**Hand-over after the site visit: small tracked load carrier**

The customer is a service company that works on damaged and contaminated industrial sites and builds its own pumps, winches and racks. They want a compact, battery-electric tracked carrier, driven by radio, so that nobody walks beside the load. We'd make twelve a year.

- **Load:** 1,500 kg, its centre at most 150 mm above the lowest fixing points. Their frames bolt to sets of eight M12 threads: two rows of four, 150 mm apart, rows 398 mm apart. They want two sets.
- **Travel:** 7 km/h; 50% climbs and 25% side slopes with the full load. Ground is rubble and wet fill, so mean pressure under the tracks stays below 60 kPa.
- **Shift:** 12 hours at a mean draw of 700 W. Their chargers are 48 V.
- **Size:** at most 1,700 mm long, 850 mm wide (plant doors) and 1,050 mm high, with 250 mm clear between the tracks. Empty mass at most 600 kg, for their trailer.
- **Surroundings:** IP67, -25 to +70 °C.
- **Later arms:** a closed place on each flank, with a 170 mm bore and 24 M4 threads on a 194 mm circle.
- **Handling:** a rail all round for lashing loose gear, 1 kN anywhere along its sides. Two front towing points for shackles with 22 mm pins; a dead vehicle must roll when towed. A stop button on the vehicle, in a mounting hole to IEC 60947-5-1.
- **Sight:** the driver must see ahead and to both sides, day and night.

It's a premium machine: reliability comes before price, but it isn't a blank cheque. We're a small metalworking shop. There's no money for moulds or dies at this volume, and our lathe takes nothing over 300 mm across.

# The design

I measure x rearward from the sprocket axis and z up from the floor. Laden, the vehicle weighs about 2,000 kg if I hold it to 510 kg empty. On a 50% slope gravity pulls back with 2,000 × 9.81 × 0.447 = 8.8 kN. That force sizes the drives and brakes, and the same slope sizes the rear idlers.

**Fitting the load between a door and soft ground**

The tracks touch the floor over 1,096 mm between idlers. At 200 mm wide they press with 19.6 kN / (2 × 1.096 × 0.2) = 45 kPa. At 150 mm it would be 60 kPa, right at the limit. At 250 mm, even 17 mm from the hull, they would make the vehicle 856 mm wide and miss the door. So 200 mm it is. Their middles lie 318 mm out, which makes the vehicle 836 mm wide; at 278 mm a full load, 40 mm off to the low side of a 25% slope, would have only 17 mm of rubble in hand.

The hull is narrow between the tracks (322 mm) and wide above them (618 mm). I'd like the batteries at the bottom, but a 48 V, 105 Ah pack is 440 mm long, and the motors and the bars that carry the tracks cross the lower hull and leave no bay that long. The packs go side by side in a box at the rear instead. The track's upper run falls 19.5° to the rear there; tilting the box 18.5° follows it and keeps the packs low, with more than 60 mm over the tread.

The front set of load threads sits in the deck lid. The rear set stands on two milled trusses on the battery lid, which cancel the tilt to within 1.5°. With the load's centre at x = 100, the deck carries 10.7 kN and the trusses 4.0 kN. The lid keeps solid beams under the trusses, and two dowels take the pull along the slope. The price is that the rear load must come off before the packs can.

The hull is welded 5052 plate, 10 mm at the sides and 6 mm in belly and floors. Steel of half the thickness would weigh about 1.5 times as much, and a 5 mm wall has little room for blind threads. Those threads, 6.1 mm deep in the 10 mm walls, let me fix flank covers and work lamps with no screw through the sealed hull. Laser, press brake and router need no special tooling. Motor seats, sockets and cross bars are finished after welding, because weld shrinkage would spoil them.

**Two drives in 302 mm**

The sprocket's pitch radius is 152 mm, so the slope asks 8.8 / 2 × 0.152 = 670 N m a side. A 5 kW motor gives 39 N m; through a 30:1 hub reducer that is 1,170 N m before losses, and I rate it at 1,100. It holds this up to 2.3 km/h. Field weakening then takes the motor to 3,650 rpm, which is 7.0 km/h. The reducer is good for 1,300 N m and carries the sprocket on its own taper bearings. A 32 N m spring brake holds 960 N m at the sprocket.

A motor beside each sprocket is the simplest path, but each has only 151 mm to the middle of the hull. Ordinary long motors would have to be staggered, with a chain to one side. I buy frameless stators 200 mm across and build them into turned housings, with brake and encoder behind. The two encoders end 16 mm apart. Each housing slides in from outside, and its O-ring seals in a ring welded behind the hull wall. Its flange is 52 mm deep and sets reducer and sprocket out to the track.

**Running gear that gives, and a track that stays tight**

Each track frame is routed from 6061 and is 56 mm thick. Three M30 screws hold it to 68 mm bars that cross the hull; hollow dowels at two of them locate it. At rated torque a strand pulls 1.1 / 0.152 = 7.2 kN, and two strands pull on the rear idler; with 9.8 kN of weight that makes about 19 kN a side. If one bar took it all, 157 mm from wall to track middle would give 97 MPa, still under the 110 or so at which welded 6061 yields; a 64 mm bar would reach 116.

Fixed rollers would be cheaper, but one stone could put a side's whole 9.8 kN on one axle. I use two bogies a side, each with a rocker and four rollers. A polyurethane buffer pushes each pair of steel arms down against a stop. Its 3.3 kN acts at 56 mm, which gives about 2.9 kN of roller load for the two bogies, more than the empty vehicle's 2.5 kN a side. The bogies therefore sit still until the ground lifts them, by 25 mm in front and 34 mm behind. The rigid idlers carry the rest of a payload.

The 340 mm front idler wheels exceed our lathe, so they are milled from plate. The drums, at 290 mm, can be turned.

The rear idler has to move 60 mm for tensioning. A slotted frame would be stiffer, but grit gets into long open slides. I hang the idler on one rod of 42CrMo4 whose hexagonal shank slides in a single steel bush. Uphill, the idler carries 6.4 kN. The rod's weakest round section lies 304 mm away: 6,400 × 304 / 3,825 = 510 MPa, against roughly 1,250 MPa yield at 45 HRC. The track's pull adds perhaps 2.2 kN and brings it to about 680 MPa; a skid turn's 2.4 kN sideways adds 190 MPa across that. A hollow M39 screw round the rod only pushes.

**Power, wiring and stopping**

Two packs hold 2 × 48 × 105 = 10.1 kWh. Controllers sit on a welded shelf that carries their heat into the walls; most of the other electrics sit on a tray that lifts out under the deck lid. No cable crosses a moving joint. Only the braking resistor's leads run outside the hull, through glands and behind a grille. The resistor takes what full or cold packs refuse: 9 kW for 25 s, then 600 W at a crawl.

A stop ramps the vehicle down at 1 m/s² before the brakes close. If the brakes gripped at speed they would pull with up to 2 × 960 / 0.152 = 12.6 kN. The rotors' inertia takes part of it, but I estimate that 0.52 g is left on a 25% slope, and a laden vehicle tips over its nose at about 0.52 to 0.59 g, so with the load at its forward limit nothing would be in hand: that stop is missed. The brakes must be weaker, yet hold the slope's 670 N m a side with a margin; their size has to be worked out and tested. For towing, 48 V on a rear socket opens both brakes.

**Building it and getting back in**

The shop welds, machines, coats and leak-tests the hull. Motors go in from outside, then the reducers, drums and sprockets; the track units are built on the bench and hung on their dowels. The tracks follow, then covers and lamps, the basket, electrics and packs. Thirty-six screws close the deck lid, and eight star knobs close the battery lid, so a pack change needs no tool for the lid.

**Against the brief**

- Load, 1,500 kg: placed as asked, but its centre must lie within 40 mm of x = 100. Proof load to be tested. The rear threads stand about 37 to 49 mm above the front ones, so a frame across both sets needs stepped feet. The customer has yet to agree to both.
- Speed: met, 7.0 km/h, on slopes up to 10%; beyond that the control board slows the vehicle.
- 50% climb: torque met, nose uphill only and with the load's centre not aft of x = 100; the weaker brakes' hold and the grip on wet fill to be tested. It must reverse down, and a view to the rear is missed: there is no rear camera, so the driver needs to see the vehicle. A rear camera and lamp must be added, with a video unit for five cameras; their place in the 60 mm between rear wall and packs, a way for their cables and a plug on the full control board have to be worked out.
- 25% side slope: met on even ground, to be tested on rubble. With the combined centre at about 883 mm, it tips over the track's middle at 318 / 883 = 36%, or at (318 - 30) / 883 = 33% with the load 40 mm off to the low side. On rubble, about 45 mm more under the upper track uses up what is left above 25%. Coarser rubble needs a lower load; how low has to be worked out and put to the customer.
- Ground pressure: met as a mean, 45 kPa; peaks under the idlers are higher.
- Shift: met with the present packs, 10.1 / 0.7 = 14 hours, or 12 once they have aged to 83%; with packs for +70 °C, to be worked out; in deep cold, to be tested. A charging socket is fitted; whether the customer's 48 V chargers suit LiFePO4 and its pilot contacts has to be asked.
- Size: met, about 1,490 × 836 × 934 mm, and 1,500 mm long with the rear idlers right out. Clearance: met, 278 mm under the tow eyes and 300 under the belly.
- Mass: met at the design value of 510 kg, 10 of them for the wide stance; to be weighed.
- IP67: to be tested.
- Temperature: missed at the top. The packs cut out at about 60 °C in the cells, so +70 °C is bearable only briefly. It needs packs whose cells may work above 70 °C; whether 0.7 × 12 = 8.4 kWh of them fits the box has to be worked out. The other electrics' ratings in the closed hull must be checked too, and a start at -25 °C tested.
- Towing when dead: not met until each vehicle comes with a charged 48 V release battery, which isn't in the model yet; without 48 V the tracks stay locked. The two brakes draw 2 A, so 5 Ah would last 2.5 hours. Its switch belongs on a long lead, so that nobody stands behind the vehicle as the brakes open. The towed motors generate voltage, so a safe towing speed has to be worked out.
- Load threads, arm sockets, tow eyes and stop button: sizes met, with M12 at 150 and 398 mm, 170 mm bores with 24 M4 on 194 mm, 24 mm eyes for 22 mm pins and a 22.5 mm keyed hole. The eyes' welds are still to be calculated. The arms' loads are unknown and must be checked before any are fitted.
- Lashing rail: to be tested. The tube holds: the longest side span, 819 mm, gives 206 MPa if one tube takes 1 kN alone, below the steel's 235. The front standoffs' welds on its 2 mm wall are the open question. The 6 mm posts must be stiffened unless the frame relieves them: 1 kN sideways on the top rail would give one alone 170,000 / 306 = 556 MPa.
- Sight: cameras and lamps are fitted ahead and on both sides; their field of view, by day and night, is to be tested.
- Cost: not costed; that must be done before release.

The tension rod is the piece I'd watch first: at its taper's foot the stress is about a fifth higher than worked out above, so I estimate that it begins to yield at about 13 kN on the idler, which a hard knock could reach. Knocks and fatigue have to be worked out, and the rod thickened if they demand it. Next come the sprocket teeth: the track wraps only 48° of the sprocket, so one or two teeth do the pulling; their strength needs a calculation, their wear a test.

The model below doesn't have the weaker brakes, the rear camera and lamp, the release battery or the hotter packs yet, and they hold up its release.

design.py (build123d, millimetres) builds the pieces and their assembly, and ends with product, the parts list, where each made piece names the folder of its shop programs. Its other words: bodies: what moves as one, the first standing still; joins: how the copies of a body hold; joints: a tree, each at 0 in the pose drawn; stops: copies that meet at the end of a range; couples: gears, screws, belts and cables; rolls: how it runs on the floor; springs: their two ends; cables: drawn only; order: each copy with the way it comes from, and how far; show: about six seconds of the product at work; along: threaded on before the wire is fixed; carries: the load of its use; yearly: how many are made in a year; spec: the ratings, loads, sizes and flows of such a product; drives: what moves each axis; tools: tool points with their payload. Part 1 of 4:

FILE: design.py
"""Tracked carrier, 510 kg, for 1,500 kg of payload.

x runs rearward from the sprocket axis, z up from the floor; the left side is -y.
Plates that stand along the vehicle are drawn in XY as (x, z); round pieces are drawn about Z.
"""

import math
from functools import cache

from build123d import *


SIDES = (-1, 1)
PITCH = {3: 0.5, 4: 0.7, 5: 0.8, 6: 1, 8: 1.25, 10: 1.5, 12: 1.75, 20: 2.5, 30: 3.5}
CLEAR = {3: 3.4, 4: 4.5, 5: 5.5, 6: 6.6, 8: 9, 10: 11, 12: 13.5, 20: 21, 30: 33}
LEAD = 0.5  # lead-in of seats and spigots
BREAK = 0.4  # of cut edges that a hand meets
PLAY = 0.04  # of a slip fit, off the shaft
PRESS = 0.04  # of bushes, pins and rotors
GLUE_PLAY = 0.1  # for retaining compound
RING_FIT = 0.02  # of outer rings in aluminium; they lie against shoulders
INNER_FIT = 0.01  # k5, under every ring that turns
WELD_PLAY = 0.2
SEAL_WASHERS = {5: (6.2, 9.2, 1), 6: (7.3, 10.2, 1), 8: (9.3, 13.3, 1), 10: (11.4, 16.3, 1.5)}  # bonded seals under the heads of screws that go into the hull
WALL_THREAD = 6.1  # of the blind M4 holes in the hull
LOW = (Align.CENTER, Align.CENTER, Align.MIN)
HIGH = (Align.CENTER, Align.CENTER, Align.MAX)
ENDS = (Location(), Rot(180, 0, 0))

# Hull
WALL, SKIN, SKIN_BEND, WALL_BEND = 10, 6, 10, 15
HULL_HALF, BODY_HALF = 161, 309
HULL_IN, BODY_IN = HULL_HALF - WALL, BODY_HALF - WALL
NOSE_X, BELLY_Z, SPONSON_Z, DECK_Z = -500, 300, 632, 834
CHIN_Z, CHIN_ANGLE, CHIN_LAP, GLACIS = 365, 30, 80, 72
TAIL_FOOT, TAIL_KNEE = (640, BELLY_Z), (750, 380)
NICHE_X = 470  # from here the belly steps up between the sides, over the braking resistor
WALL_TOP = 693
EDGE_R, PANEL_DEPTH, PANEL_R = 4, 1.5, 12
ARCH_R, ARCH_ANGLE = 243, 32
SOCKET_AT, SOCKET_R, SOCKET_ANGLE = (-336, 654), 108, 68
BULKHEAD_X = (-150, 290)
SHELF_X, SHELF_Z = -390, 440
LUG_EYE, LUG_R, LUG_HOLE, LUG_T, LUG_Y = (-494, 314), 36, 24, 20, 110
MOUNTS = [(-208, 360), (210, 400), (375, 342)]
BAR_D, COLLAR_D, COLLAR_T = 68, 84, 16

# Battery box and its lid, in the box's own tilted frame
BOX_AT, BOX_TILT = (192, SPONSON_Z), 18.5
BOX_L, BOX_HALF, BOX_H, BOX_END = 576, 345, 240, 8
BOX_IN = BOX_HALF - WALL
RIM_W, RIM_T, BOX_CORNER = 25, 14, 8
BOX_WALL_H = BOX_H - RIM_T
GASKET, GROOVE, GROOVE_INSET = (8, 6), (10, 4), 10  # width and height of the lids' foam strips and of their grooves
CABLE_WAY, CABLE_WAY_Z = (110, 100, 25), 130
BOX_LID_T, BOX_LID_LAP, BOX_LID_SKIN = 30, 6, 6
KNOB_INSET, KNOB_END_Y, KNOB_SIDE_X = 21, 140, 144
KNOBS = [(BOX_L / 2 + a * (BOX_L / 2 - KNOB_INSET), b * KNOB_END_Y) for a in SIDES for b in SIDES] + [(BOX_L / 2 + a * KNOB_SIDE_X, b * (BOX_HALF - KNOB_INSET)) for a in SIDES for b in SIDES]
INSERT, KNOB_STUD = (12, 1.25, 12), 45  # outer thread, pitch and length of the knobs' steel inserts
LOCATING_PIN, LID_PINS = (12, 24), [(60, 24 - BOX_HALF), (340, BOX_HALF - 24)]  # uneven, so that the lid goes on one way only
BOX_LID_PANEL, BOX_LID_WEB = (222, 160), 20
TRUSS_Y, TRUSS_T, TRUSS_FROM, TRUSS_TO, TRUSS_NOSE, TRUSS_ANGLE = 199, 35, 61, 537, 41, 17
TRUSS_SCREWS, TRUSS_SCREW_SEAT = (110, 319, 522), 13
PACK, PACK_Y, PACK_FOOT = (440, 265, 190), 172.5, (466, 200, 6)
PACK_RAIL = (30, 600, 12)

# Deck lid and payload points
LID_X, LID, LID_RIM, LID_RECESS, LID_BLEND = -83, (650, 606, 24), 43, 14, 2
LID_SCREW_X, LID_SCREW_Y, LID_SCREW_PITCH = 304, 280, (60, 71)
LID_SCREWS = [((i - 4.5) * LID_SCREW_PITCH[0], s * LID_SCREW_Y) for s in SIDES for i in range(10)] + [(s * LID_SCREW_X, (i - 3.5) * LID_SCREW_PITCH[1]) for s in SIDES for i in range(8)]
LID_SCREW_SEAT = 10
HATCH = (560, 516)
DECK_SEAL = (LID[0], LID[1] - 6)  # drawn in at the sides, clear of the seams between deck and walls
LOAD_PITCH, LOAD_PAD_D, RIB_W, RIB_SWEEP = 150, 50, 14, 88
LOAD_XS = [(i - 1.5) * LOAD_PITCH for i in range(4)]
LOAD_THREAD, LOAD_THREAD_PITCH, LOAD_STUD, LOAD_RELIEF, LOAD_TAPPED = 20, 1.5, 16, 2.5, 18.5
LOAD_CENTRE = (100, 1020)  # of a full payload, 150 above the deck's bosses

# Covers, ports and lamps
SOCKET_BORE, SOCKET_PCD, SOCKET_SCREWS = 170, 194, 24
RING_D, RING_FLANGE, RING_BODY_D, RING_H, RING_BORE, RING_STEP = 208, 9, 174, 24, 104, 4
CAP_D, CAP_T, CAP_PCD, CAP_SCREWS, CAP_HEX, CAP_HEX_H = 138, 6, 122, 16, (80, 62), 5
PORT_D, PORT_T, PORT_PCD, PORT_SIGHT, PANE_D, PANE_T = 66, 9, 56, 38, 44, 4
PANE_SEAL, PANE_GAP = 2.5, 2  # free and squeezed
CAMERA_D, CAMERA_L = 24, 50
SIDE_PORT, NOSE_PORT_Z = (-11, 729), 640
WINDOW_Z, WINDOW, WINDOW_SIGHT, WINDOW_PANE = 704, (146, 50), (96, 22), (108, 32)
WINDOW_SCREWS = [(x, s * y) for x, y in ((-65, 16), (-36, 20.5), (0, 20.5), (36, 20.5), (65, 16)) for s in SIDES]
NOSE_ANTENNA, ANTENNA_D, ANTENNA_H = (0, 580), 36, 12  # behind the nose guard
DEPTH_SCREWS, DEPTH_FLANGE = 128, 5
SIDE_LAMP, NOSE_LAMP_Y, NOSE_LAMP_Z, LAMP_SCREWS, LAMP_H = (140, 730), 225, 686, (70, 72), 36
LAMP_SEAT = 30
LEAD_HOLE = 14
MARKER_Y, MARKER_Z, MARKER_SCREWS = 298, 125, 120
RELEASE_Z, ISOLATOR_Z, CHARGE_Z, ANTENNA_AT, VENT_AT, BUTTON_AT = 188, 120, 48, (150, 190), (-130, 190), (-210, 190)  # rear panel
BUTTON_HOLE, BUTTON_KEY, BUTTON_SEAT = 22.5, (3.2, 13), (42, 3)  # IEC 60947-5-1 mounting hole, in a wall thinned to 5
PANEL_SCREWS, PANEL_FLANGE = 50, 5

# The braking resistor hangs in the belly's niche, on stainless spacers and behind a grille
RESISTOR_X, RESISTOR, RESISTOR_EARS, RESISTOR_SCREWS = 575, (140, 230, 34), (70, 280), (44, 256)
RESISTOR_BOSS, RESISTOR_SPACER = (20, 12), (6.4, 12, 10)
RESISTOR_LEADS = {"left plus": -100, "left minus": -60, "left switch": -20, "right switch": 20, "right minus": 60, "right plus": 100}
GLAND_Z, GLANDS = 343, {"Lead gland": (16, 9), "Switch gland": (12, 5)}  # thread, and the cable that each grips
GRILLE_Z, GRILLE_T, GRILLE_HALF, GRILLE_KNEE, GRILLE_SLOPE, GRILLE_SLOT, GRILLE_PITCH = 307, 3, 147, 650, 110, (70, 6), 12
GRILLE_SCREWS = [(x, s * 132) for x in (500, 630) for s in SIDES]

# Basket
TUBE_D, TUBE_WALL, RAIL_R, STRIP_T = 28, 2, 50, 6
BASKET_FRONT, BASKET_REAR, BASKET_HALF = -556, 888, 369
RAIL_Z = (679, 799, 920)
LOW_RAIL_X = 290
STRIP_X, HEX_FIRST, HEX_PITCH, HEX_COUNT, HEX_FLATS = (-447, 782), -393, 79.4, 15, 65
POST_W, POST_X, FOOT_H = 51, (409, 756.5), 63
TAB_Y, TAB_W, BACK_HALF = 236, 56, 270
GUARD_HALF, GUARD_Z, GUARD_R, GUARD_LAP = 116, 540, 45, 7
STANDOFF_D, FRONT_STANDOFF, REAR_STANDOFFS = 22, (-410, RAIL_Z[1]), [(POST_X[0], 739), (POST_X[1], 632)]
BASKET_BOSS, SHIM_T = (32, 5), 1

# Track
TRACK_Y, TRACK_W, BAND, TREAD, LINKS, TEETH = 318, 200, 26, 14, 45, 13
GROUND = BAND + TREAD
HORN_Y, HORN_H, LINK_PHASE = 30, 33, 36
FRONT_R, REAR_R, DRUM_R, ROLLER_R = 170, 142, 145, 52
FRONT_AT, REAR_AT, DRIVE_AT = (-368, GROUND + FRONT_R), (728, GROUND + REAR_R), (0, 437)

# Track frame, idlers and tensioner; heights are from the track's middle plane
FRAME_HALF, FRAME_EDGE, CRADLE_R, KEEL_R = 28, 3, 178, 232
EYE_R, SLEEVE_D, SLEEVE_RING, MOUNT_R, MOUNT_BOSS_H = 97, 166, (174, 6), 38, 8
FRAME_DOWEL, DOWEL_SEAT, DOWELLED = (31, 40, 23), 12, MOUNTS[::2]  # hollow dowels round the front and rear screws
FRAME_SCREW, BAR_THREAD = 130, 72
LEG_X, LEG_Z, LEG_R = (335, 410), 149, 20
B61824, B4206, B6205, B3203 = (120, 150, 16), (30, 62, 20), (25, 52, 15), (17, 40, 17.5)  # ISO 15
FRONT_GAP, REAR_GAP = 12, 24  # from the middle plane to each bearing
FRONT_PILOT, FRONT_PCD, FRONT_SCREWS, FRONT_FLOOR = 100, 80, 16, (24, 34)
FRONT_WEB, FRONT_RIM, FRONT_SPOKES, FRONT_HOLE, FRONT_PHASE = (39, 56), 82, 10, 18, 7
FRONT_RIM_CONE, FRONT_HUB_CONE, FRONT_HUB_SLOPE, FRONT_BLEND = 136, 62, 60, 4  # the radii at which the two cones leave the web, and the round at their feet
FRONT_HUB_FOOT = FRONT_HUB_CONE - (FRONT_WEB[1] - FRONT_FLOOR[1]) / math.tan(math.radians(FRONT_HUB_SLOPE))
REAR_RIM, REAR_WEB, REAR_SPOKES, REAR_PHASE = (FRONT_WEB[0], FRONT_RIM), (56, 72), 8, 29  # both idlers guide the horns alike
HUB_END, WASHER_T, AXLE_CAP_H, SPOKE_EDGE = 81, 3, 12, 1.5
ROD_Z, ROD_D, ROD_X, ROD_PIN, ROD_PIN_X = 185, 34, (338, 685), (12, 65), 655
SHANK_FLATS, SHANK_PLAY, SHANK_D, SHANK_END, SHANK_TAPER = 34, 0.06, 37, 412, 12
GUIDE_CORNER = 4  # rounds the corners of the guide bush's bore, which the shank wedges open
SCREW_D, SCREW_PITCH, SCREW_BORE, SCREW_HEX, SCREW_FLATS = 39, 1.5, 34.6, (453, 470), 37  # a hollow screw
HEAD_T, HEAD_FLATS, HEAD_RELIEF = 16, 50, (38, 14)
NUT_D, NUT_T, NUT_FLOAT, LOCK_SCREW = 50, 14, 1, (6, 12)
TAKE_UP, GUIDE_FLATS, GUIDE_D = (-50, 10), 40, 45
GUIDE_COLLAR = (52, 8)
HEAD_X = LEG_X[1] + GUIDE_COLLAR[1]
BLOCK_X, BLOCK_Z, BLOCK_HALF, BLOCK_EDGE, TONGUE_R = (522, 566), (153, 260), 30, 4, 39
SCREW_THREAD = (HEAD_X + HEAD_T + 3, BLOCK_X[0] + NUT_T + TAKE_UP[1])
SCREW_ROOM = (SCREW_D + 2, SCREW_THREAD[1] - TAKE_UP[0])  # in the block; the screw is run in to its floor

# Bogies; an arm is drawn from its pivot along its chord
ARM_L, ARM_BOW, ARM_W, ARM_EYE_R, ARM_T, ARM_GAP, ARM_BOSS = 182, 30, 36, 20, 14, 0.5, (33, 4)
ARM_IN, ARM_BOW_R = FRAME_HALF + ARM_GAP, ((ARM_L / 2) ** 2 + ARM_BOW**2) / (2 * ARM_BOW)
ARM_ANGLES, ARM_RISE = (54, 33), 12
ROCKER_X, ROCKER_ARM, ROCKER_R, ROCKER_SWING = (-44, 222), 54, 23, 15
ROCKER_Z = GROUND + ROLLER_R + ROCKER_ARM
ROLLER_BOSS_R, ROLLER_BOSS_RISE = 16, 3.5  # the bosses stand high on their axles, 6.5 clear of the horns
CREST_R = 12  # on one boss: it stops the rear rocker's nose before the two bogies' rollers meet
ROLLER_SPACER, CIRCLIP, CIRCLIP_GROOVE, ROLLER_FIT = (17.1, 24, 12), (35, 1.75), (42.5, 1.85), 0.03  # DIN 472
ROLLER_GAP = HUB_END - ROLLER_SPACER[2] - B3203[2]
ROCKER_FACE = ROLLER_GAP - ROLLER_SPACER[2]
ARM_PIVOTS = [(x - ARM_L * math.cos(math.radians(a)), ROCKER_Z + ARM_L * math.sin(math.radians(a))) for x, a in zip(ROCKER_X, ARM_ANGLES)]
PIN_D, PIN_SEAT, PIN_THREAD, BUSH, BUSH_FLANGE = 28, 6, 26, (28, 32, 20), (39, 2)
FLANGE_SEAT, PIVOT_CORD, PIVOT_SEAL_SEAT = (39.5, 1.7), 2, (33, 1.4)  # the flanges stand 0.3 proud and take the arms' thrust; an O-ring in each arm wipes them
STOP_PIN, STOP_R, STOP_SKEW = (12, 80), 40, (ARM_ANGLES[0] - ARM_ANGLES[1]) / 2  # off the middle, so that the rear rocker is the front one turned over
HEEL_Y, HEEL_HALF, CUSHION_X, CUSHION_D, CUSHION_H, CUSHION_FREE = -6, 23, 56, 50, 24, 36  # squeezed by a third at rest, by two thirds at the stop
HEEL_RUN_OUT = 6.5
SADDLE_Y, SADDLE_CUP, TENON_AT, TENON, TENON_PLAY = HEEL_Y - CUSHION_H, (CUSHION_D + 1, 8), (69, -31), (38, 12, 8), 0.1
DROOP_X, DROOP_Y = CUSHION_X - 29, SADDLE_Y - 5  # at rest the cushion presses the saddle's nose on a tooth of the frame
ROLLER_RIM, ROLLER_WEB, ROLLER_HOLES, ROLLER_HOLE = (44, 84), (58, 66), 14, 13

# Drive; heights are from the vehicle's middle plane
RATIO = 30
SPROCKET_T, TOOTH_TIP_R = 20, 169
DRUM_FLANGE, DRUM_W, DRUM_HOLES = 24, 80, 24
HUB_D, HUB_PCD, HUB_SCREWS = 150, 178, 8
SPROCKET_BORE = HUB_D + 0.2
HUB_FACE = TRACK_Y - SPROCKET_T / 2 - DRUM_FLANGE
BARREL_D, FLANGE_D, FLANGE_T, DRIVE_PCD, DRIVE_SCREWS, DRIVE_RING_T = 220, 262, 52, 240, 12, 25  # the deep flange sets the reducer out to the track
REDUCER_AT, REDUCER_FLANGE, PILOT_D, PILOT_H = HULL_HALF + FLANGE_T, 13, 120, 12
STATOR_D, STATOR_BORE, STACK, WINDING, AIR_GAP = 200, 146, (92, 146), 12, 0.8
STATOR_FIT, STATOR_PIN, STATOR_PIN_Z = 0.1, (6, 14), 108  # shrunk in; two radial pins take the torque when the housing is hot
BARREL_PLAY = 0.2  # off the barrel's diameter, which swells as the stator is shrunk in
SHIELD, SHIELD_PCD, SHIELD_SCREWS, SHIELD_BEARING, SHIELD_BORE = (66, 78), 210, 6, 71, 44
WAVES, WAVE_T, WAVE_H = 3, 0.5, 2
SHAFT_SEAL, SEAL_LEAD = (22, 47, 7), 3  # DIN 3760
PHASE_R, PHASE_ANGLES, LEAD_BUSH = 87, (105, 120, 135), (12.6, 15, 18)
SHAFT, ROTOR_SEAT, SHAFT_END_D, ENCODER_D = (8, 255), 40, 20, 10
KEY, KEYS = (6, 6, 22), [(48, SHAFT_END_D), (119, ROTOR_SEAT), (241, SHAFT_END_D)]  # DIN 6885
BRAKE_D, BRAKE_L, BRAKE_PCD, BRAKE_FLANGE, BRAKE_BORE, ENCODER_L, ENCODER_PCD, SPIGOT_H = 150, 45, 132, 6, 22, 13, 46, 2.5
SEAL_CORD = 2.5
MOUTH_L, MOUTH_ANGLE, MOUTH_ROUND = 4, 15, 1  # the drive ring's lead-in for the barrel's O-ring, ISO 3601-2
MOUTH_R, BARREL_WAY = BARREL_D / 2 + MOUTH_L * math.tan(math.radians(MOUTH_ANGLE)), BARREL_D + 2  # the O-ring passes the hull's side untouched

# Electrics: place on the tray or shelf, and length, width and height of each unit; a terminal is a stud (x, y) or a keyed socket (x, y, poles)
TRAY_X, TRAY_HALF, TRAY_Z, TRAY_T = (-230, 190), 235, 700, 5
TRAY_NOTCH = (-160, 145)  # leaves the controllers open from above
PILLARS = [(x, s * 210) for x in (-190, 170) for s in SIDES]
FOOT_T, FOOT_LAP = 4, 12
CONTROLLER, CONTROLLERS = (166, 135, 55), [(-260, s * 72) for s in SIDES]
CONTROLLER_POSTS = {"plus": (-62, 0), "minus": (-32, 0), "U": (10, 0), "V": (35, 0), "W": (60, 0), "encoder": (60, 45, 8), "thermistor": (35, 45, 2), "brake": (60, -45, 3), "resistor plus": (-5, -45),
                    "resistor minus": (25, -45), "resistor switch": (0, 45, 4), "CAN": (-45, -45, 5), "stop": (-45, 45, 6)}
UNITS = {
    "Contactor": ((125, 35), (66, 66, 60), {"in": (20, 0), "out": (-20, 0), "coil": (-10, -22, 2), "mirror": (10, -22, 3)}),
    "Fuse block": ((-100, 35), (90, 70, 28), {"in": (30, 0), "left": (-30, -20), "right": (-30, 20)}),
    "Service fuses": ((120, 92), (70, 40, 60), {"in": (25, -10), "charger": (25, 10), "converter": (0, 10), "safety": (0, -10), "precharge": (-25, 0)}),
    "Charge relay": ((85, 211), (60, 42, 50), {"in": (20, -8), "out": (-20, -8), "pilot": (8, 12, 2), "interlock": (-8, 12, 3)}),
    "Shunt bar": ((-10, -40), (130, 44, 22), {"left pack": (50, -12), "right pack": (50, 12), "charger": (25, 0), "converter": (-15, 10), "safety": (-15, -10), "left": (-50, -12), "right": (-50, 12)}),
    "Precharge unit": ((5, 85), (60, 40, 25), {"in": (20, 8), "out": (-20, 8), "enable": (-8, -10, 3), "contactor": (10, -10, 2)}),
    "Converter": ((95, 150), (120, 70, 40), {"plus": (45, -15), "minus": (-20, -15), "out": (-45, 15, 2)}),
    "Safety converter": ((95, -215), (70, 34, 28), {"plus": (22, 0), "minus": (0, 0), "out": (-22, 0, 2)}),
    "Video unit": ((-90, 150), (110, 70, 32), {"nose": (-40, -20, 4), "depth": (-40, 20, 6), "left": (0, -20, 4), "right": (0, 20, 4), "link": (40, -20, 8), "supply": (40, 20, 2)}),
    "Safety relay": ((115, -112), (100, 45, 55), {"stop": (38, 10, 4), "radio": (38, -10, 8), "mirror": (19, 10, 3), "precharge": (1, 10, 3), "board": (19, -10, 4), "interlock": (1, -10, 3),
                                                  "right": (-18, 10, 5), "left": (-18, -10, 5), "supply": (-38, 0, 2)}),
    "Radio receiver": ((110, -170), (90, 50, 32), {"rear antenna": (32, -12), "nose antenna": (-10, 13), "stop": (20, 12, 8), "link": (-5, -12, 8), "CAN": (-32, 0, 4)}),
}
POST_D, POST_H = 12, 12
PACK_POSTS = {"plus": (130, 165), "minus": (60, 135), "CAN": (-20, 105)}  # along the pack and above its foot; no two face each other across the slot
PACK_EYES, PACK_EYE = 300, (50, 6, 28)
BOARD, BOARD_AT, BOARD_LIFT = (170, 100, 1.6), (-68, -150), 10
BOARD_HOLES = [(a * x, b * 45) for x in (30, 80) for a in SIDES for b in SIDES]
BOARD_PLUGS = {name: (20 * (i % 7) - 60, 38 - 76 * (i // 7)) for i, name in enumerate(
    ["right nose lamp", "right side lamp", "right marker", "video", "right pack", "right drive", "supply", "left nose lamp", "left side lamp", "left marker", "safety", "left pack", "left drive", "radio"])}


# ---------------------------------------------------------------- drawing helpers


def polar(radius, degrees, about=(0, 0)):
    return about[0] + radius * math.cos(math.radians(degrees)), about[1] + radius * math.sin(math.radians(degrees))


def across(x, z, y=0):
    """X along the vehicle, Y up, Z to the left."""
    return Location(Plane((x, y, z), x_dir=(1, 0, 0), z_dir=(0, -1, 0)))


def outboard(side, x, z, out):
    """On that side of the vehicle, with Z pointing away from it."""
    return across(x, z, side * out) * Rot(0, 90 + 90 * side, 0)


def endways(way, x, y, z):
    """Z pointing forward (-1) or rearward (1), Y up."""
    return Location(Plane((x, y, z), x_dir=(0, way, 0), z_dir=(way, 0, 0)))


def circle_of(diameter, count, start=0):
    return [Pos(*polar(diameter / 2, start + 360 * i / count)) for i in range(count)]


def corners_of(length, width):
    return [Pos(a * length / 2, b * width / 2) for a in SIDES for b in SIDES]


def turn_at(before, at, after):
    """The two directions at a corner, and the angle by which it turns left."""
    a, b = (Vector(*at[:2]) - Vector(*before[:2])).normalized(), (Vector(*after[:2]) - Vector(*at[:2])).normalized()
    return a, b, math.atan2(a.cross(b).Z, a.dot(b))


def outline(points, radius=0, bevel=False):
    """A face through corners (x, y) or (x, y, radius); with bevel the third size is a chamfer."""
    if sum(p[0] * q[1] - q[0] * p[1] for p, q in zip(points, [*points[1:], points[0]])) < 0:
        points = points[::-1]
    corners = []
    for i, p in enumerate(points):
        a, b, turn = turn_at(points[i - 1], p, points[(i + 1) % len(points)])
        size, at = p[2] if len(p) > 2 else radius, Vector(*p[:2])
        back = size if bevel else size * math.tan(abs(turn) / 2)
        corners.append((at - a * back, at + b * back, a))
    with BuildSketch(mode=Mode.PRIVATE) as face:
        with BuildLine():
            for (start, end, way), (following, _, _) in zip(corners, [*corners[1:], corners[0]]):
                if (end - start).length > 1e-6:
                    Line(start, end) if bevel else TangentArc(start, end, tangent=way)
                if (following - end).length > 1e-6:
                    Line(end, following)
        make_face()
    return face.sketch


def leaving(wheel, following):
    """The angle of the outward normal on the tangent from one circle (centre, radius) to the next, going round anticlockwise."""
    (p, r), (q, s) = wheel, following
    return math.degrees(math.atan2(q[1] - p[1], q[0] - p[0]) % math.tau - math.acos((r - s) / math.dist(p, q)))


def belt_round(wheels):
    """The face inside a belt that runs anticlockwise round circles (centre, radius); one with a negative radius presses in from outside."""
    angles = [leaving(a, b) for a, b in zip(wheels, [*wheels[1:], wheels[0]])]
    with BuildSketch(mode=Mode.PRIVATE) as face:
        with BuildLine():
            for i, (centre, radius) in enumerate(wheels):
                start, end = polar(radius, angles[i - 1], centre), polar(radius, angles[i], centre)
                Line(polar(wheels[i - 1][1], angles[i - 1], wheels[i - 1][0]), start)
                TangentArc(start, end, tangent=polar(1, angles[i - 1] + 90))
        make_face()
    return face.sketch


def half_section(points):
    """The half section of a turned piece through (radius, z) or (radius, z, chamfer)."""
    return Plane.XZ * outline(points, bevel=True)


def folded(path, thickness):
    """The section of a bent plate that lies to the left of path."""
    back = []
    for i, p in enumerate(path):
        if i in (0, len(path) - 1):
            way = (Vector(*path[max(i, 1)][:2]) - Vector(*path[max(i, 1) - 1][:2])).normalized()
            back.append((p[0] - way.Y * thickness, p[1] + way.X * thickness))
        else:
            a, b, turn = turn_at(*path[i - 1 : i + 2])
            way = (a + b).normalized() * (thickness / math.cos(turn / 2))
            back.append((p[0] - way.Y, p[1] + way.X, p[2] - math.copysign(thickness, turn)))
    return outline([*path, *back[::-1]])


def blend(sketch, places, radius):
    """Rounds the corners of the sketch that lie nearest to places."""
    fillet([sketch.vertices().sort_by_distance(p)[0] for p in places], radius)


def blind(diameter, depth):
    Cylinder(diameter / 2, depth, align=HIGH, mode=Mode.SUBTRACT)


def drilled(diameter, depth):
    """A reamed hole that ends in the drill's point."""
    radius = diameter / 2 - 0.1
    blind(diameter, depth)
    with Locations((0, 0, -depth)):
        Cone(0, radius, radius / math.tan(math.radians(118 / 2)), align=HIGH, mode=Mode.SUBTRACT)


def tapped(size, depth, pitch=None):
    """A blind thread, with the core drilled two pitches deeper."""
    pitch = pitch or PITCH[size]
    blind(size, depth)
    blind(round(size - pitch + 0.001, 1), depth + 2 * pitch)


def hexagon(flats, radius=0):
    """With its flats toward X."""
    return outline([polar(flats / math.sqrt(3), 30 + 60 * i) for i in range(6)], radius)


def rim_of(part, z):
    """The outer edges of the largest flat face at that height."""
    return part.faces().filter_by(Plane.XY).filter_by(lambda f: abs(f.center().Z - z) < 1e-4).sort_by(SortBy.AREA)[-1].outer_wire().edges()


def rounds_of(part, diameter, *heights):
    """The circular edges of that diameter at those heights."""
    return part.edges().filter_by(GeomType.CIRCLE).filter_by(lambda e: abs(2 * e.radius - diameter) < 1e-4 and any(abs(e.arc_center.Z - z) < 1e-4 for z in heights))


def last_edges(part, z):
    """The edges that the last cut left at that height."""
    return part.edges(Select.LAST).filter_by(lambda e: abs(e.center().Z - z) < 1e-4)


def race(bearing):
    """The outside diameter of a bearing's inner ring."""
    return bearing[0] + 0.32 * (bearing[1] - bearing[0])


# ---------------------------------------------------------------- layout


BOX = Pos(BOX_AT[0], 0, BOX_AT[1]) * Rot(0, BOX_TILT, 0)
BOX_LID = BOX * Pos(0, 0, BOX_H)
TRUSS_SLOPE = Pos((TRUSS_FROM + TRUSS_TO) / 2, TRUSS_NOSE + (TRUSS_TO - TRUSS_FROM) / 2 * math.tan(math.radians(TRUSS_ANGLE))) * Rot(0, 0, TRUSS_ANGLE) * Rot(-90, 0, 0)
NOSE = endways(-1, NOSE_X, 0, 0)


def in_box(x, z):
    """A place on the vehicle's side, in the box's frame."""
    dx, dz, tilt = x - BOX_AT[0], z - BOX_AT[1], math.radians(BOX_TILT)
    return dx * math.cos(tilt) - dz * math.sin(tilt), dx * math.sin(tilt) + dz * math.cos(tilt)


def box_front(z):
    return BOX_AT[0] + (z - BOX_AT[1]) * math.tan(math.radians(BOX_TILT))


def box_floor(x):
    return BOX_AT[1] - (x - BOX_AT[0]) * math.tan(math.radians(BOX_TILT))


def wave(centre, radius, angle, way, root):
    """Three corners that lead the sponson floor round a circle: below it (way -1) or over it (1)."""
    apex = centre[1] + way * radius / math.cos(math.radians(angle))
    half = abs(apex - SPONSON_Z) / math.tan(math.radians(angle))
    return [(centre[0] - half, SPONSON_Z, root), (centre[0], apex, radius), (centre[0] + half, SPONSON_Z, root)]


NOSE_R, BELLY_R = WALL_BEND + WALL, SKIN_BEND + SKIN
CHIN_SEAM = polar(CHIN_LAP, -CHIN_ANGLE, (NOSE_X, CHIN_Z))
CHIN_FOOT = polar((CHIN_Z - BELLY_Z) / math.sin(math.radians(CHIN_ANGLE)), -CHIN_ANGLE, (NOSE_X, CHIN_Z))
TAIL_L = in_box(*TAIL_KNEE)[0]
TAIL_ANGLE = math.degrees(math.atan2(TAIL_KNEE[1] - TAIL_FOOT[1], TAIL_KNEE[0] - TAIL_FOOT[0]))
NOSE_PATH = [(box_front(DECK_Z - WALL), DECK_Z), (NOSE_X + GLACIS, DECK_Z, NOSE_R), (NOSE_X, DECK_Z - GLACIS, NOSE_R), (NOSE_X, CHIN_Z, NOSE_R), CHIN_SEAM]
BELLY_PATH = [CHIN_SEAM, (*CHIN_FOOT, BELLY_R), (NICHE_X, BELLY_Z, BELLY_R), (NICHE_X, TAIL_KNEE[1], SKIN_BEND), (*TAIL_KNEE, BELLY_R), polar(TAIL_L, -BOX_TILT, BOX_AT)]
GRILLE_PATH = [(NICHE_X + 4, GRILLE_Z), (GRILLE_KNEE, GRILLE_Z, 3 * GRILLE_T), polar(GRILLE_SLOPE, TAIL_ANGLE, (GRILLE_KNEE, GRILLE_Z))]
LEAD_WAYS = {name: endways(1, NICHE_X, y, GLAND_Z) for name, y in RESISTOR_LEADS.items()}
GLAND_PLACES = {gland: [place for name, place in LEAD_WAYS.items() if ("switch" in name) == ("Switch" in gland)] for gland in GLANDS}
SPONSON_PATH = [(NOSE_X + WALL, SPONSON_Z), *wave(SOCKET_AT, SOCKET_R, SOCKET_ANGLE, -1, SKIN_BEND), *wave(DRIVE_AT, ARCH_R, ARCH_ANGLE, 1, BELLY_R), BOX_AT]

# The track's inner face runs round these three; each leg leaves its wheel where the outward normal has the angle in WRAP.
WHEELS = [(FRONT_AT, FRONT_R), (REAR_AT, REAR_R), (DRIVE_AT, DRUM_R)]
WRAP = [leaving(a, b) for a, b in zip(WHEELS, [*WHEELS[1:], WHEELS[0]])]
LEGS = [math.sqrt(math.dist(p, q) ** 2 - (r - s) ** 2) for (p, r), (q, s) in zip(WHEELS, [*WHEELS[1:], WHEELS[0]])]
ARCS = [(WRAP[(i + 1) % 3] - WRAP[i]) % 360 for i in range(3)]
INNER_LENGTH = sum(LEGS) + sum(math.radians(a) * WHEELS[(i + 1) % 3][1] for i, a in enumerate(ARCS))
CORD = (TEETH * INNER_LENGTH / (LINKS * math.tau) - DRUM_R) / (1 - TEETH / LINKS)
LINK = (INNER_LENGTH + math.tau * CORD) / LINKS
PITCH_R = DRUM_R + CORD
TOOTH_PHASE = WRAP[1] + math.degrees((LINK_PHASE + LINK / 2 - LEGS[0] - math.radians(ARCS[0]) * (REAR_R + CORD) - LEGS[1]) % LINK / PITCH_R)


def on_track(run):
    """The place on the track's inner face, so far along its cord: X along it, Y inward."""
    run %= LINK * LINKS
    for i in range(3):
        (centre, radius), (ahead, ahead_r) = WHEELS[i], WHEELS[(i + 1) % 3]
        if run <= LEGS[i]:
            return Pos(*polar(run, WRAP[i] + 90, polar(radius, WRAP[i], centre))) * Rot(0, 0, WRAP[i] + 90)
        run -= LEGS[i]
        angle = math.degrees(run / (ahead_r + CORD))
        if angle <= ARCS[i] + 1e-6:
            return Pos(*polar(ahead_r, WRAP[i] + angle, ahead)) * Rot(0, 0, WRAP[i] + angle + 90)
        run -= math.radians(ARCS[i]) * (ahead_r + CORD)


# ---------------------------------------------------------------- hull: aluminium plate, MIG welded


def sink_panels(side, panels):
    for panel in panels:
        extrude(Pos(0, 0, WALL) * outline(panel, PANEL_R), -PANEL_DEPTH, mode=Mode.SUBTRACT)
        chamfer(last_edges(side, WALL), BREAK)


@cache
def make_lower_side_left():
    sill, below = BELLY_Z + 27, lambda x: (x, box_floor(x) - 32)
    keel = lambda e: e.center().Y < min(CHIN_Z + 140, box_floor(e.center().X) - 1)
    panels = [
        [(-470, 385), (-375, sill), (-338, sill), (-338, 508), (-385, 512), (-470, 560)],
        [(-315, sill), (-268, sill), (-268, 420), (-150, 440), (-150, 600), (-215, 600), (-250, 520), (-315, 508)],
        [(-125, 540), (-60, 590), (62, 590), (62, 650), (-60, 650), (-125, 615)],
        [(85, 570), (150, 470), (272, 470), below(272), below(200), (85, 630)],
        [(295, 420), (370, 400), (445, 410), below(445), below(295)],
        [(435, sill), (625, sill), (700, 382), below(700), below(468), (468, 392), (435, 375)],
    ]
    with BuildPart() as side:
        extrude(outline([(NOSE_X + WALL, WALL_TOP), (NOSE_X + WALL, SPONSON_Z), (NOSE_X, SPONSON_Z), NOSE_PATH[3], BELLY_PATH[1], (*TAIL_FOOT, BELLY_R), *BELLY_PATH[-2:], BOX_AT, (box_front(WALL_TOP), WALL_TOP)]), WALL)
        fillet(rim_of(side, WALL).filter_by(keel), EDGE_R)
        chamfer(rim_of(side, 0).filter_by(keel), BREAK)  # free beside the resistor's niche
        sink_panels(side, panels)
        with Locations(DRIVE_AT):
            Hole(BARREL_WAY / 2)
            with Locations(*circle_of(DRIVE_PCD, DRIVE_SCREWS, 15)):
                Hole(CLEAR[10] / 2)
        with Locations(*MOUNTS):
            Hole((BAR_D + WELD_PLAY) / 2)
        chamfer(rounds_of(side, BARREL_WAY, WALL), 1)
    return side.part


def mirrored(left):
    with BuildPart() as right:
        mirror(left, Plane.XY)
    return right.part


def make_lower_side_right():
    return mirrored(make_lower_side_left())


@cache
def make_upper_side_left():
    top, round_port = DECK_Z - 22, [(*polar(56, angle, SIDE_PORT), 41) for angle in (132, 48)]
    panel = [(-272, top), (-190, 735, 140), (-185, 651), (-148, 651), (-100, 682, 120), (-46, 697), (-60, 725, 38), *round_port, (33, 725, 30), (22, 697, 10.5), (58, 692), (58, top)]
    with BuildPart() as side:
        extrude(outline([(NOSE_X, SPONSON_Z), *SPONSON_PATH[1:], (box_front(DECK_Z), DECK_Z), *NOSE_PATH[1:3]]), WALL)
        fillet(rim_of(side, WALL), EDGE_R)
        sink_panels(side, [panel])
        with Locations(SOCKET_AT):
            Hole(SOCKET_BORE / 2)
            with Locations((0, 0, WALL)), Locations(*circle_of(SOCKET_PCD, SOCKET_SCREWS)):
                tapped(4, WALL_THREAD)
        with Locations(SIDE_PORT):
            Hole(CAMERA_D / 2)
            with Locations((0, 0, WALL)), Locations(*circle_of(PORT_PCD, 6)):
                tapped(4, WALL_THREAD)
        with Locations(SIDE_LAMP):
            Hole(LEAD_HOLE / 2)
            with Locations((0, 0, WALL)), Locations(*corners_of(*LAMP_SCREWS)):
                tapped(4, WALL_THREAD)
        with Locations(FRONT_STANDOFF):
            Hole(CLEAR[10] / 2)
        chamfer(rounds_of(side, SOCKET_BORE, WALL), 1)
    return side.part


def make_upper_side_right():
    return mirrored(make_upper_side_left())


def make_nose_and_deck():
    with BuildPart() as nose:
        extrude(Plane.XZ * folded(NOSE_PATH, WALL), BODY_IN, both=True)
        with Locations(*[(NOSE_X, s * (HULL_IN + BODY_HALF / 2), SPONSON_Z) for s in SIDES]):
            Box(4 * CHIN_LAP, BODY_HALF, SPONSON_Z, align=HIGH, mode=Mode.SUBTRACT)
        for side in SIDES:  # the free edges under the lamps
            extrude(across(NOSE_X, SPONSON_Z, side * (HULL_HALF + EDGE_R)) * outline([(0, 0), (BREAK, 0), (0, BREAK)]), BODY_IN, dir=(0, side, 0), mode=Mode.SUBTRACT)
        with BuildSketch(Plane((LID_X, 0, DECK_Z))):
            RectangleRounded(*HATCH, 30)
            with Locations(*LID_SCREWS):
                Circle(6 / 2)
        extrude(amount=-WALL, mode=Mode.SUBTRACT)
        with BuildSketch(Plane(NOSE)):
            with Locations(*[(s * NOSE_LAMP_Y, NOSE_LAMP_Z) for s in SIDES]):
                Circle(LEAD_HOLE / 2)
            with Locations((0, NOSE_PORT_Z)):
                Circle(CAMERA_D / 2)
            with Locations(NOSE_ANTENNA):
                Circle(12 / 2)
            with Locations((0, WINDOW_Z)):
                RectangleRounded(*WINDOW_SIGHT, 5)
        extrude(amount=-WALL, mode=Mode.SUBTRACT)
        with Locations(NOSE * Pos(0, NOSE_PORT_Z)), Locations(*circle_of(PORT_PCD, 6)):
            tapped(4, WALL_THREAD)
        with Locations(*[NOSE * Pos(s * NOSE_LAMP_Y, NOSE_LAMP_Z) for s in SIDES]), Locations(*corners_of(*LAMP_SCREWS)):
            tapped(4, WALL_THREAD)
        with Locations(NOSE * Pos(0, WINDOW_Z)), Locations(*[Pos(*at) for at in WINDOW_SCREWS], *[p * Pos(0, 0, -WALL) * ENDS[1] for p in circle_of(DEPTH_SCREWS, 2)]):
            tapped(4, WALL_THREAD)
    return nose.part


def make_belly():
    with BuildPart() as belly:
        extrude(Plane.XZ * folded(BELLY_PATH, SKIN), HULL_IN, both=True)
        for gland, (size, _) in GLANDS.items():  # for the braking resistor's leads
            with Locations(*GLAND_PLACES[gland]):
                blind(size, SKIN)
    return belly.part


def make_resistor_boss():
    """Welded under the belly, which closes its thread."""
    with BuildPart() as boss:
        Cylinder(RESISTOR_BOSS[0] / 2, RESISTOR_BOSS[1], align=LOW)
        Hole(6 / 2)
    return boss.part


def make_grille_pillar():
    with BuildPart() as pillar:
        Cylinder(8, TAIL_KNEE[1] - GRILLE_Z - GRILLE_T, align=LOW)
        with Locations(ENDS[1]):
            tapped(6, 16)
    return pillar.part


def make_tail_grille():
    """Shuts the niche between the sides; no finger passes its slots or its edges."""
    flat = [Pos(x, 0, GRILLE_Z) for x in (NICHE_X + 50, GRILLE_KNEE - 50)]
    slope = Pos(GRILLE_KNEE, 0, GRILLE_Z) * Rot(0, -TAIL_ANGLE, 0) * Pos(GRILLE_SLOPE / 2 + 5, 0)
    with BuildPart() as grille:
        extrude(Plane.XZ * folded(GRILLE_PATH, GRILLE_T), GRILLE_HALF, both=True)
        with BuildSketch(*map(Plane, [*flat, slope])):
            with GridLocations(0, GRILLE_PITCH, 1, 20):
                SlotOverall(*GRILLE_SLOT)
        extrude(amount=GRILLE_T, mode=Mode.SUBTRACT)
        with Locations(*[(*at, GRILLE_Z + GRILLE_T) for at in GRILLE_SCREWS]):
            blind(CLEAR[6], GRILLE_T)
    return grille.part


def make_sponson_floor():
    with BuildPart() as floor:
        extrude(Plane.XZ * folded(SPONSON_PATH, SKIN), (BODY_IN - HULL_HALF) / 2, both=True)
    return floor.part


def bulkhead(top, window_from):
    with BuildPart() as plate:
        with BuildSketch():
            add(outline([(-HULL_IN, BELLY_Z + SKIN), (HULL_IN, BELLY_Z + SKIN), (HULL_IN, top), (-HULL_IN, top)]))
            add(outline([(35 - HULL_IN, window_from), (HULL_IN - 35, window_from), (HULL_IN - 35, top - 35), (35 - HULL_IN, top - 35)], 25), mode=Mode.SUBTRACT)
        extrude(amount=SKIN)
    return plate.part


def make_front_bulkhead():
    return bulkhead(WALL_TOP, SHELF_Z + 25)


def make_rear_bulkhead():
    return bulkhead(box_floor(BULKHEAD_X[1] + SKIN), BELLY_Z + 50)


def unit_screws(size):
    """The four holes in the feet of an electric unit."""
    return corners_of(size[0] + FOOT_LAP, size[1] - FOOT_LAP)


def make_controller_shelf():
    with BuildPart() as shelf:
        with Locations(((SHELF_X + BULKHEAD_X[0]) / 2, 0)):
            Box(BULKHEAD_X[0] - SHELF_X, 2 * HULL_IN, WALL, align=HIGH)
        with Locations(*CONTROLLERS), Locations(*unit_screws(CONTROLLER)):
            Hole(5 / 2)
    return shelf.part


def make_cross_bar():
    half = TRACK_Y - FRAME_HALF
    with BuildPart() as bar:
        Cylinder(BAR_D / 2, 2 * half)
        chamfer(bar.edges().filter_by(GeomType.CIRCLE), 1)
        with Locations(*[end * Pos(0, 0, half) for end in ENDS]):
            tapped(30, BAR_THREAD)
            drilled(FRAME_DOWEL[1], DOWEL_SEAT)
    return bar.part


def make_bar_collar():
    bore = (BAR_D + WELD_PLAY) / 2
    with BuildPart() as collar:
        revolve(half_section([(bore, 0, LEAD), (COLLAR_D / 2, 0), (COLLAR_D / 2, 6), (bore + 4, COLLAR_T), (bore, COLLAR_T)]), Axis.Z)
    return collar.part


def make_drive_ring():
    """Centres the motor's barrel and seals on it; the greased O-ring is drawn in over a cone with rounded edges."""
    bore, rim = BARREL_D / 2, FLANGE_D / 2 - 2
    with BuildPart() as ring:
        revolve(Plane.XZ * outline([(bore, 0), (rim, 0), (rim, DRIVE_RING_T), (MOUTH_R, DRIVE_RING_T, MOUTH_ROUND), (bore, DRIVE_RING_T - MOUTH_L, MOUTH_ROUND)]), Axis.Z)
        with Locations((0, 0, DRIVE_RING_T)), Locations(*circle_of(DRIVE_PCD, DRIVE_SCREWS, 15)):
            tapped(10, 17.5)
    return ring.part


def make_tow_lug():
    with BuildPart() as lug:
        with BuildSketch() as face:
            with Locations(LUG_EYE):
                Circle(LUG_R)
            add(outline([polar(LUG_R, 150, LUG_EYE), polar(LUG_R, -72, LUG_EYE), polar(CHIN_LAP + 22, -CHIN_ANGLE, (NOSE_X, CHIN_Z)), polar(15, -CHIN_ANGLE, (NOSE_X, CHIN_Z))]))
            with Locations(Pos(NOSE_X, CHIN_Z) * Rot(0, 0, -CHIN_ANGLE)):
                Rectangle(4 * CHIN_LAP, CHIN_LAP, align=(Align.CENTER, Align.MIN), mode=Mode.SUBTRACT)
            with Locations(LUG_EYE):
                Circle(LUG_HOLE / 2, mode=Mode.SUBTRACT)
        extrude(amount=LUG_T / 2, both=True)
    return lug.part


def make_tray_pillar():
    height = TRAY_Z - SPONSON_Z - SKIN
    with BuildPart() as pillar:
        Cylinder(8, height, align=LOW)
        with Locations((0, 0, height)):
            tapped(6, 14)
    return pillar.part


def make_box_floor():
    with BuildPart() as floor:
        half = [(0, BOX_IN), (BOX_L, BOX_IN), (BOX_L, HULL_HALF, 4), (TAIL_L, HULL_HALF)]
        extrude(outline([*half, *[(p[0], -p[1], *p[2:]) for p in half[::-1]]]), SKIN)
        chamfer([*rim_of(floor, 0), *rim_of(floor, SKIN)], BREAK)
    return floor.part

def box_end():
    return outline([(-BOX_IN, SKIN), (BOX_IN, SKIN), (BOX_IN, BOX_WALL_H), (-BOX_IN, BOX_WALL_H)])


def make_box_front():
    with BuildPart() as wall:
        with BuildSketch():
            add(box_end())
            with Locations((0, CABLE_WAY_Z)):
                RectangleRounded(*CABLE_WAY, mode=Mode.SUBTRACT)
        extrude(amount=BOX_END)
    return wall.part


PANEL_UNITS = [Pos(0, z) for z in (RELEASE_Z, ISOLATOR_Z, CHARGE_Z)]


def make_box_rear():
    with BuildPart() as wall:
        extrude(box_end(), BOX_END)
        with Locations(*PANEL_UNITS):
            Hole(46 / 2)
            with Locations(*corners_of(PANEL_SCREWS, PANEL_SCREWS)):
                Hole(5 / 2)
        with Locations(ANTENNA_AT, VENT_AT):
            Hole(12 / 2)
        with Locations(BUTTON_AT):
            Hole(BUTTON_HOLE / 2)
            Box(*BUTTON_KEY, BOX_END, align=(Align.CENTER, Align.MIN, Align.MIN), mode=Mode.SUBTRACT)
            with Locations(ENDS[1]):
                blind(*BUTTON_SEAT)
        with Locations(*[(s * MARKER_Y, MARKER_Z) for s in SIDES]):
            Hole(LEAD_HOLE / 2)
            with Locations(*circle_of(MARKER_SCREWS, 2, 90)):
                Hole(5 / 2)
    return wall.part


@cache
def make_box_side_left():
    low, high = 31, 218
    panels = [
        [(35, low), (150, low), (156, high), (35, high)],
        [(173, low), (262, low), (345, 120), (268, high), (196, high), (196, 135), (176, 120)],
        [(293, low), (450, low), (423, 114), (458, high), (298, high), (374, 118)],
        [(474, low), (541, low), (541, 145), (508, 160), (508, high), (482, high), (448, 114)],
    ]
    with BuildPart() as side:
        Box(BOX_L, BOX_WALL_H, WALL, align=Align.MIN)
        fillet(rim_of(side, WALL).filter_by(Axis.Y), BOX_CORNER)
        extrude(Plane.YZ * outline([(0, WALL - BREAK), (BREAK, WALL), (0, WALL)]), BOX_L, mode=Mode.SUBTRACT)  # the lower edge is free; the others are seams
        sink_panels(side, panels)
        with Locations(*[in_box(*at) for at in REAR_STANDOFFS]):
            Hole(CLEAR[10] / 2)
    return side.part


def make_box_side_right():
    return mirrored(make_box_side_left())


def make_basket_boss():
    with BuildPart() as boss:
        Cylinder(BASKET_BOSS[0] / 2, BASKET_BOSS[1], align=LOW)
        chamfer(rim_of(boss, BASKET_BOSS[1]), 1)
        Hole(CLEAR[10] / 2)
    return boss.part


BOX_MOUTH = (BOX_L - 2 * (BOX_END + RIM_W), 2 * (BOX_IN - RIM_W))


def make_box_rim():
    """One plate on top of the walls, faced after welding: no seam crosses the gasket's land."""
    with BuildPart() as rim:
        with BuildSketch():
            with Locations((BOX_L / 2, 0)):
                RectangleRounded(BOX_L, 2 * BOX_HALF, BOX_CORNER)
                RectangleRounded(*BOX_MOUTH, 10, mode=Mode.SUBTRACT)
        extrude(amount=RIM_T)
        with Locations(*KNOBS):
            Hole(INSERT[0] / 2)
        with Locations(*LID_PINS):
            Hole(LOCATING_PIN[0] / 2)
    return rim.part


def make_pack_rail():
    with BuildPart() as rail:
        Box(*PACK_RAIL, align=LOW)
        with Locations(*[(0, a * PACK_Y + b * PACK_FOOT[1] / 2) for a in SIDES for b in SIDES]):
            Hole(8 / 2)
        with Locations(*[(0, s * PACK_Y) for s in SIDES]):
            Hole(LOCATING_PIN[0] / 2)
    return rail.part


# ---------------------------------------------------------------- lids, trusses and covers


def seal_strip(length, width, across):
    """A band along the gasket's line, inside a rectangle of that size."""
    with BuildSketch() as strip:
        for side, mode in ((1, Mode.ADD), (-1, Mode.SUBTRACT)):
            RectangleRounded(length - 2 * GROOVE_INSET + side * across, width - 2 * GROOVE_INSET + side * across, 12 + side * across / 2, mode=mode)
    return strip.sketch


def make_deck_lid():
    length, width, top = LID
    with BuildPart() as lid:
        with BuildSketch():
            RectangleRounded(length, width, 20)
        extrude(amount=top)
        fillet(rim_of(lid, top), LID_BLEND)
        chamfer(rim_of(lid, 0), BREAK)
        with BuildSketch(Plane.XY.offset(top)) as recess:
            RectangleRounded(length - 2 * LID_RIM, width - 2 * LID_RIM, 35)
            with Locations(*[(x, s * TRUSS_Y) for x in LOAD_XS for s in SIDES]):
                Circle(LOAD_PAD_D / 2, mode=Mode.SUBTRACT)
            for x in LOAD_XS[1:]:
                add(folded([(x - RIB_W / 2, TRUSS_Y), (x - RIB_W / 2 - RIB_SWEEP, 0, 40), (x - RIB_W / 2, -TRUSS_Y)], RIB_W), mode=Mode.SUBTRACT)
            blend(recess, [polar(LOAD_PAD_D / 2, -s * (114 + a), (x, s * TRUSS_Y)) for x in LOAD_XS[1:] for s in SIDES for a in (-16, 16)], 7)
        extrude(amount=-LID_RECESS, mode=Mode.SUBTRACT)
        fillet(lid.edges(Select.LAST).filter_by(lambda e: e.bounding_box().size.Z < 1e-3), LID_BLEND)
        extrude(seal_strip(*DECK_SEAL, GROOVE[0]), GROOVE[1], mode=Mode.SUBTRACT)
        with Locations(*[(x, y, top) for x, y in LID_SCREWS]):
            CounterBoreHole(CLEAR[6] / 2, 11 / 2, top - LID_SCREW_SEAT)
        chamfer(rounds_of(lid, 11, top), BREAK)
        with Locations(*[(x, s * TRUSS_Y, top) for x in LOAD_XS for s in SIDES]):
            tapped(LOAD_THREAD, LOAD_TAPPED, LOAD_THREAD_PITCH)
    return lid.part


def make_deck_gasket():
    with BuildPart() as gasket:
        extrude(seal_strip(*DECK_SEAL, GASKET[0]), GASKET[1])
    return gasket.part


def make_battery_lid():
    beam = TRUSS_T / 2
    with BuildPart() as lid:
        with BuildSketch(Plane((BOX_L / 2, 0, 0))):
            RectangleRounded(BOX_L + 2 * BOX_LID_LAP, 2 * (BOX_HALF + BOX_LID_LAP), 15)
        extrude(amount=BOX_LID_T)
        fillet(rim_of(lid, BOX_LID_T), 2)
        chamfer(rim_of(lid, 0), BREAK)
        with BuildSketch(Plane((BOX_L / 2, 0, BOX_LID_T))):
            with Locations(*corners_of(*[size + BOX_LID_WEB for size in BOX_LID_PANEL])):
                RectangleRounded(*BOX_LID_PANEL, PANEL_R)
        extrude(amount=-PANEL_DEPTH, mode=Mode.SUBTRACT)
        chamfer(last_edges(lid, BOX_LID_T), BREAK)
        with BuildSketch():  # pockets underneath
            for y0, y1 in ((-BOX_MOUTH[1] / 2, -TRUSS_Y - beam), (beam - TRUSS_Y, -6), (6, TRUSS_Y - beam), (TRUSS_Y + beam, BOX_MOUTH[1] / 2)):
                with Locations((BOX_L / 2, (y0 + y1) / 2)):
                    RectangleRounded(BOX_MOUTH[0], y1 - y0, 15)
        extrude(amount=BOX_LID_T - BOX_LID_SKIN, mode=Mode.SUBTRACT)
        chamfer(last_edges(lid, 0), BREAK)
        extrude(Pos(BOX_L / 2, 0) * seal_strip(BOX_L, 2 * BOX_HALF, GROOVE[0]), GROOVE[1], mode=Mode.SUBTRACT)
        with Locations(*KNOBS):
            Hole(CLEAR[8] / 2)
        with Locations(*[Pos(*at) * ENDS[1] for at in LID_PINS]):  # the pins take the payload's pull along the slope
            blind(LOCATING_PIN[0] + 0.3, LOCATING_PIN[1] / 2 + 2)
        with Locations(*[Pos(x, s * TRUSS_Y) * Rot(180, 0, 0) for x in TRUSS_SCREWS for s in SIDES]):
            CounterBoreHole(CLEAR[10] / 2, 18 / 2, TRUSS_SCREW_SEAT)
    return lid.part


def make_battery_gasket():
    with BuildPart() as gasket:
        extrude(seal_strip(BOX_L, 2 * BOX_HALF, GASKET[0]), GASKET[1])
    return gasket.part


def make_load_truss():
    chord, foot = 28, 20
    top = lambda x: TRUSS_NOSE + (x - TRUSS_FROM) * math.tan(math.radians(TRUSS_ANGLE))
    under = lambda x: (x, top(x) - chord)
    with BuildPart() as truss:
        with BuildSketch():
            add(outline([(TRUSS_FROM, 0), (TRUSS_TO, 0), (TRUSS_TO, top(TRUSS_TO), 4), (TRUSS_FROM, TRUSS_NOSE, 4)]))
            add(outline([(*under(90), 6.2), (310, foot, 12), (*under(336), 9)]), mode=Mode.SUBTRACT)
            add(outline([(328, foot), (TRUSS_TO - chord, foot), under(TRUSS_TO - chord), under(355)], 11), mode=Mode.SUBTRACT)
        extrude(amount=TRUSS_T / 2, both=True)
        chamfer(truss.faces().filter_by(Plane.XY).edges(), 1.5)
        with Locations(*[TRUSS_SLOPE * Pos(x, 0) for x in LOAD_XS]):
            tapped(LOAD_THREAD, LOAD_TAPPED, LOAD_THREAD_PITCH)
        with Locations(*[Pos(x, 0) * Rot(90, 0, 0) for x in TRUSS_SCREWS]):
            tapped(10, 19)
    return truss.part


def make_load_boss():
    """M20 x 1.5 outside, set with high-strength thread lock; M12 inside."""
    flange, height = 3, 11
    with BuildPart() as boss:
        revolve(half_section([(6, -LOAD_STUD), (LOAD_THREAD / 2, -LOAD_STUD, 1), (LOAD_THREAD / 2, -LOAD_RELIEF), (8.9, -LOAD_RELIEF), (8.9, 0), (20, 0), (20, flange), (6, flange)]), Axis.Z)
        with BuildSketch(Plane.XY.offset(flange)):
            RegularPolygon(12, 6, major_radius=False)
            Circle(6, mode=Mode.SUBTRACT)
        extrude(amount=height - flange)
    return boss.part


def seal_groove(radius, middle, play=PLAY):
    """Four corners of an O-ring's groove in a spigot, from below."""
    root, half = radius - 0.8 * SEAL_CORD, 1.7
    return [(radius - play, middle - half), (root, middle - half), (root, middle + half), (radius - play, middle + half)]


def make_flank_ring():
    pilot, bore, hollow = SOCKET_BORE / 2, RING_BORE / 2, 76
    face, step = RING_BODY_D / 2 - RING_STEP, RING_H - RING_STEP
    with BuildPart() as ring:
        revolve(half_section([(hollow, -9), (pilot - PLAY, -9, 1), *seal_groove(pilot, -4.5), (pilot - PLAY, 0), (RING_D / 2, 0), (RING_D / 2, RING_FLANGE, 1), (RING_BODY_D / 2, RING_FLANGE),
                              (RING_BODY_D / 2, step, 1), (face, step), (face, RING_H, 1), (bore, RING_H, 1), (bore, RING_H - 17), (hollow, RING_H - 17)]), Axis.Z)
        with Locations(*circle_of(SOCKET_PCD, SOCKET_SCREWS)):
            Hole(CLEAR[4] / 2)
        with Locations((0, 0, RING_H)), Locations(*circle_of(CAP_PCD, CAP_SCREWS)):
            tapped(5, 11.5)
    return ring.part


def make_flank_cap():
    pilot = RING_BORE / 2
    with BuildPart() as cap:
        revolve(half_section([(0, -9), (pilot - PLAY, -9, 1), *seal_groove(pilot, -4.5), (pilot - PLAY, 0), (CAP_D / 2, 0), (CAP_D / 2, CAP_T, 1), (0, CAP_T)]), Axis.Z)
        raised, sunk = [outline([polar(corners / 2, 30 + 60 * i) for i in range(6)], 8) for corners in CAP_HEX]
        extrude(Pos(0, 0, CAP_T) * (raised - sunk), CAP_HEX_H)
        chamfer(cap.faces().sort_by(Axis.Z)[-1].edges(), 1.5)
        with Locations(*circle_of(CAP_PCD, CAP_SCREWS)):
            Hole(CLEAR[5] / 2)
    return cap.part


def make_port_bezel():
    recess, seat = PANE_D / 2 + 0.5, PANE_T + PANE_GAP
    with BuildPart() as bezel:
        revolve(half_section([(recess, 0, LEAD), (PORT_D / 2, 0), (PORT_D / 2, PORT_T, LEAD), (PORT_SIGHT / 2, PORT_T, 1.5), (PORT_SIGHT / 2, seat), (recess, seat)]), Axis.Z)
        with Locations(*circle_of(PORT_PCD, 6)):
            Hole(CLEAR[4] / 2)
    return bezel.part


def make_window_frame():
    with BuildPart() as frame:
        with BuildSketch():
            RectangleRounded(*WINDOW, 10)
            RectangleRounded(*WINDOW_SIGHT, 5, mode=Mode.SUBTRACT)
        extrude(amount=PORT_T)
        with BuildSketch():
            RectangleRounded(WINDOW_PANE[0] + 1, WINDOW_PANE[1] + 1, 5.5)
        extrude(amount=PANE_T + PANE_GAP, mode=Mode.SUBTRACT)
        with Locations(*WINDOW_SCREWS):
            Hole(CLEAR[4] / 2)
    return frame.part


def make_tray():
    with BuildPart() as tray:
        half = [TRAY_NOTCH, (TRAY_X[0], TRAY_NOTCH[1]), (TRAY_X[0], TRAY_HALF), (TRAY_X[1], TRAY_HALF)]
        extrude(outline([*half, *[(x, -y) for x, y in half[::-1]]], 12), TRAY_T)
        with Locations(*PILLARS):
            Hole(CLEAR[6] / 2)
        for at, size, _ in UNITS.values():
            with Locations(at), Locations(*unit_screws(size)):
                Hole(4 / 2)
        with Locations(BOARD_AT), Locations(*BOARD_HOLES):
            Hole(3 / 2)
    return tray.part


def make_control_board():
    with BuildPart() as board:
        Box(*BOARD, align=LOW)
        with Locations(*BOARD_HOLES):
            Hole(3.2 / 2)
    return board.part


# ---------------------------------------------------------------- basket: steel, MAG welded


def u_tube(leg, half, radius):
    """A U with its bottom along Y and its legs toward +X."""
    with BuildPart() as tube:
        with BuildLine():
            FilletPolyline((leg, -half), (0, -half), (0, half), (leg, half), radius=radius)
        with BuildSketch(Plane((leg, -half, 0), z_dir=(1, 0, 0))):
            Circle(TUBE_D / 2)
            Circle(TUBE_D / 2 - TUBE_WALL, mode=Mode.SUBTRACT)
        sweep()
    return tube.part
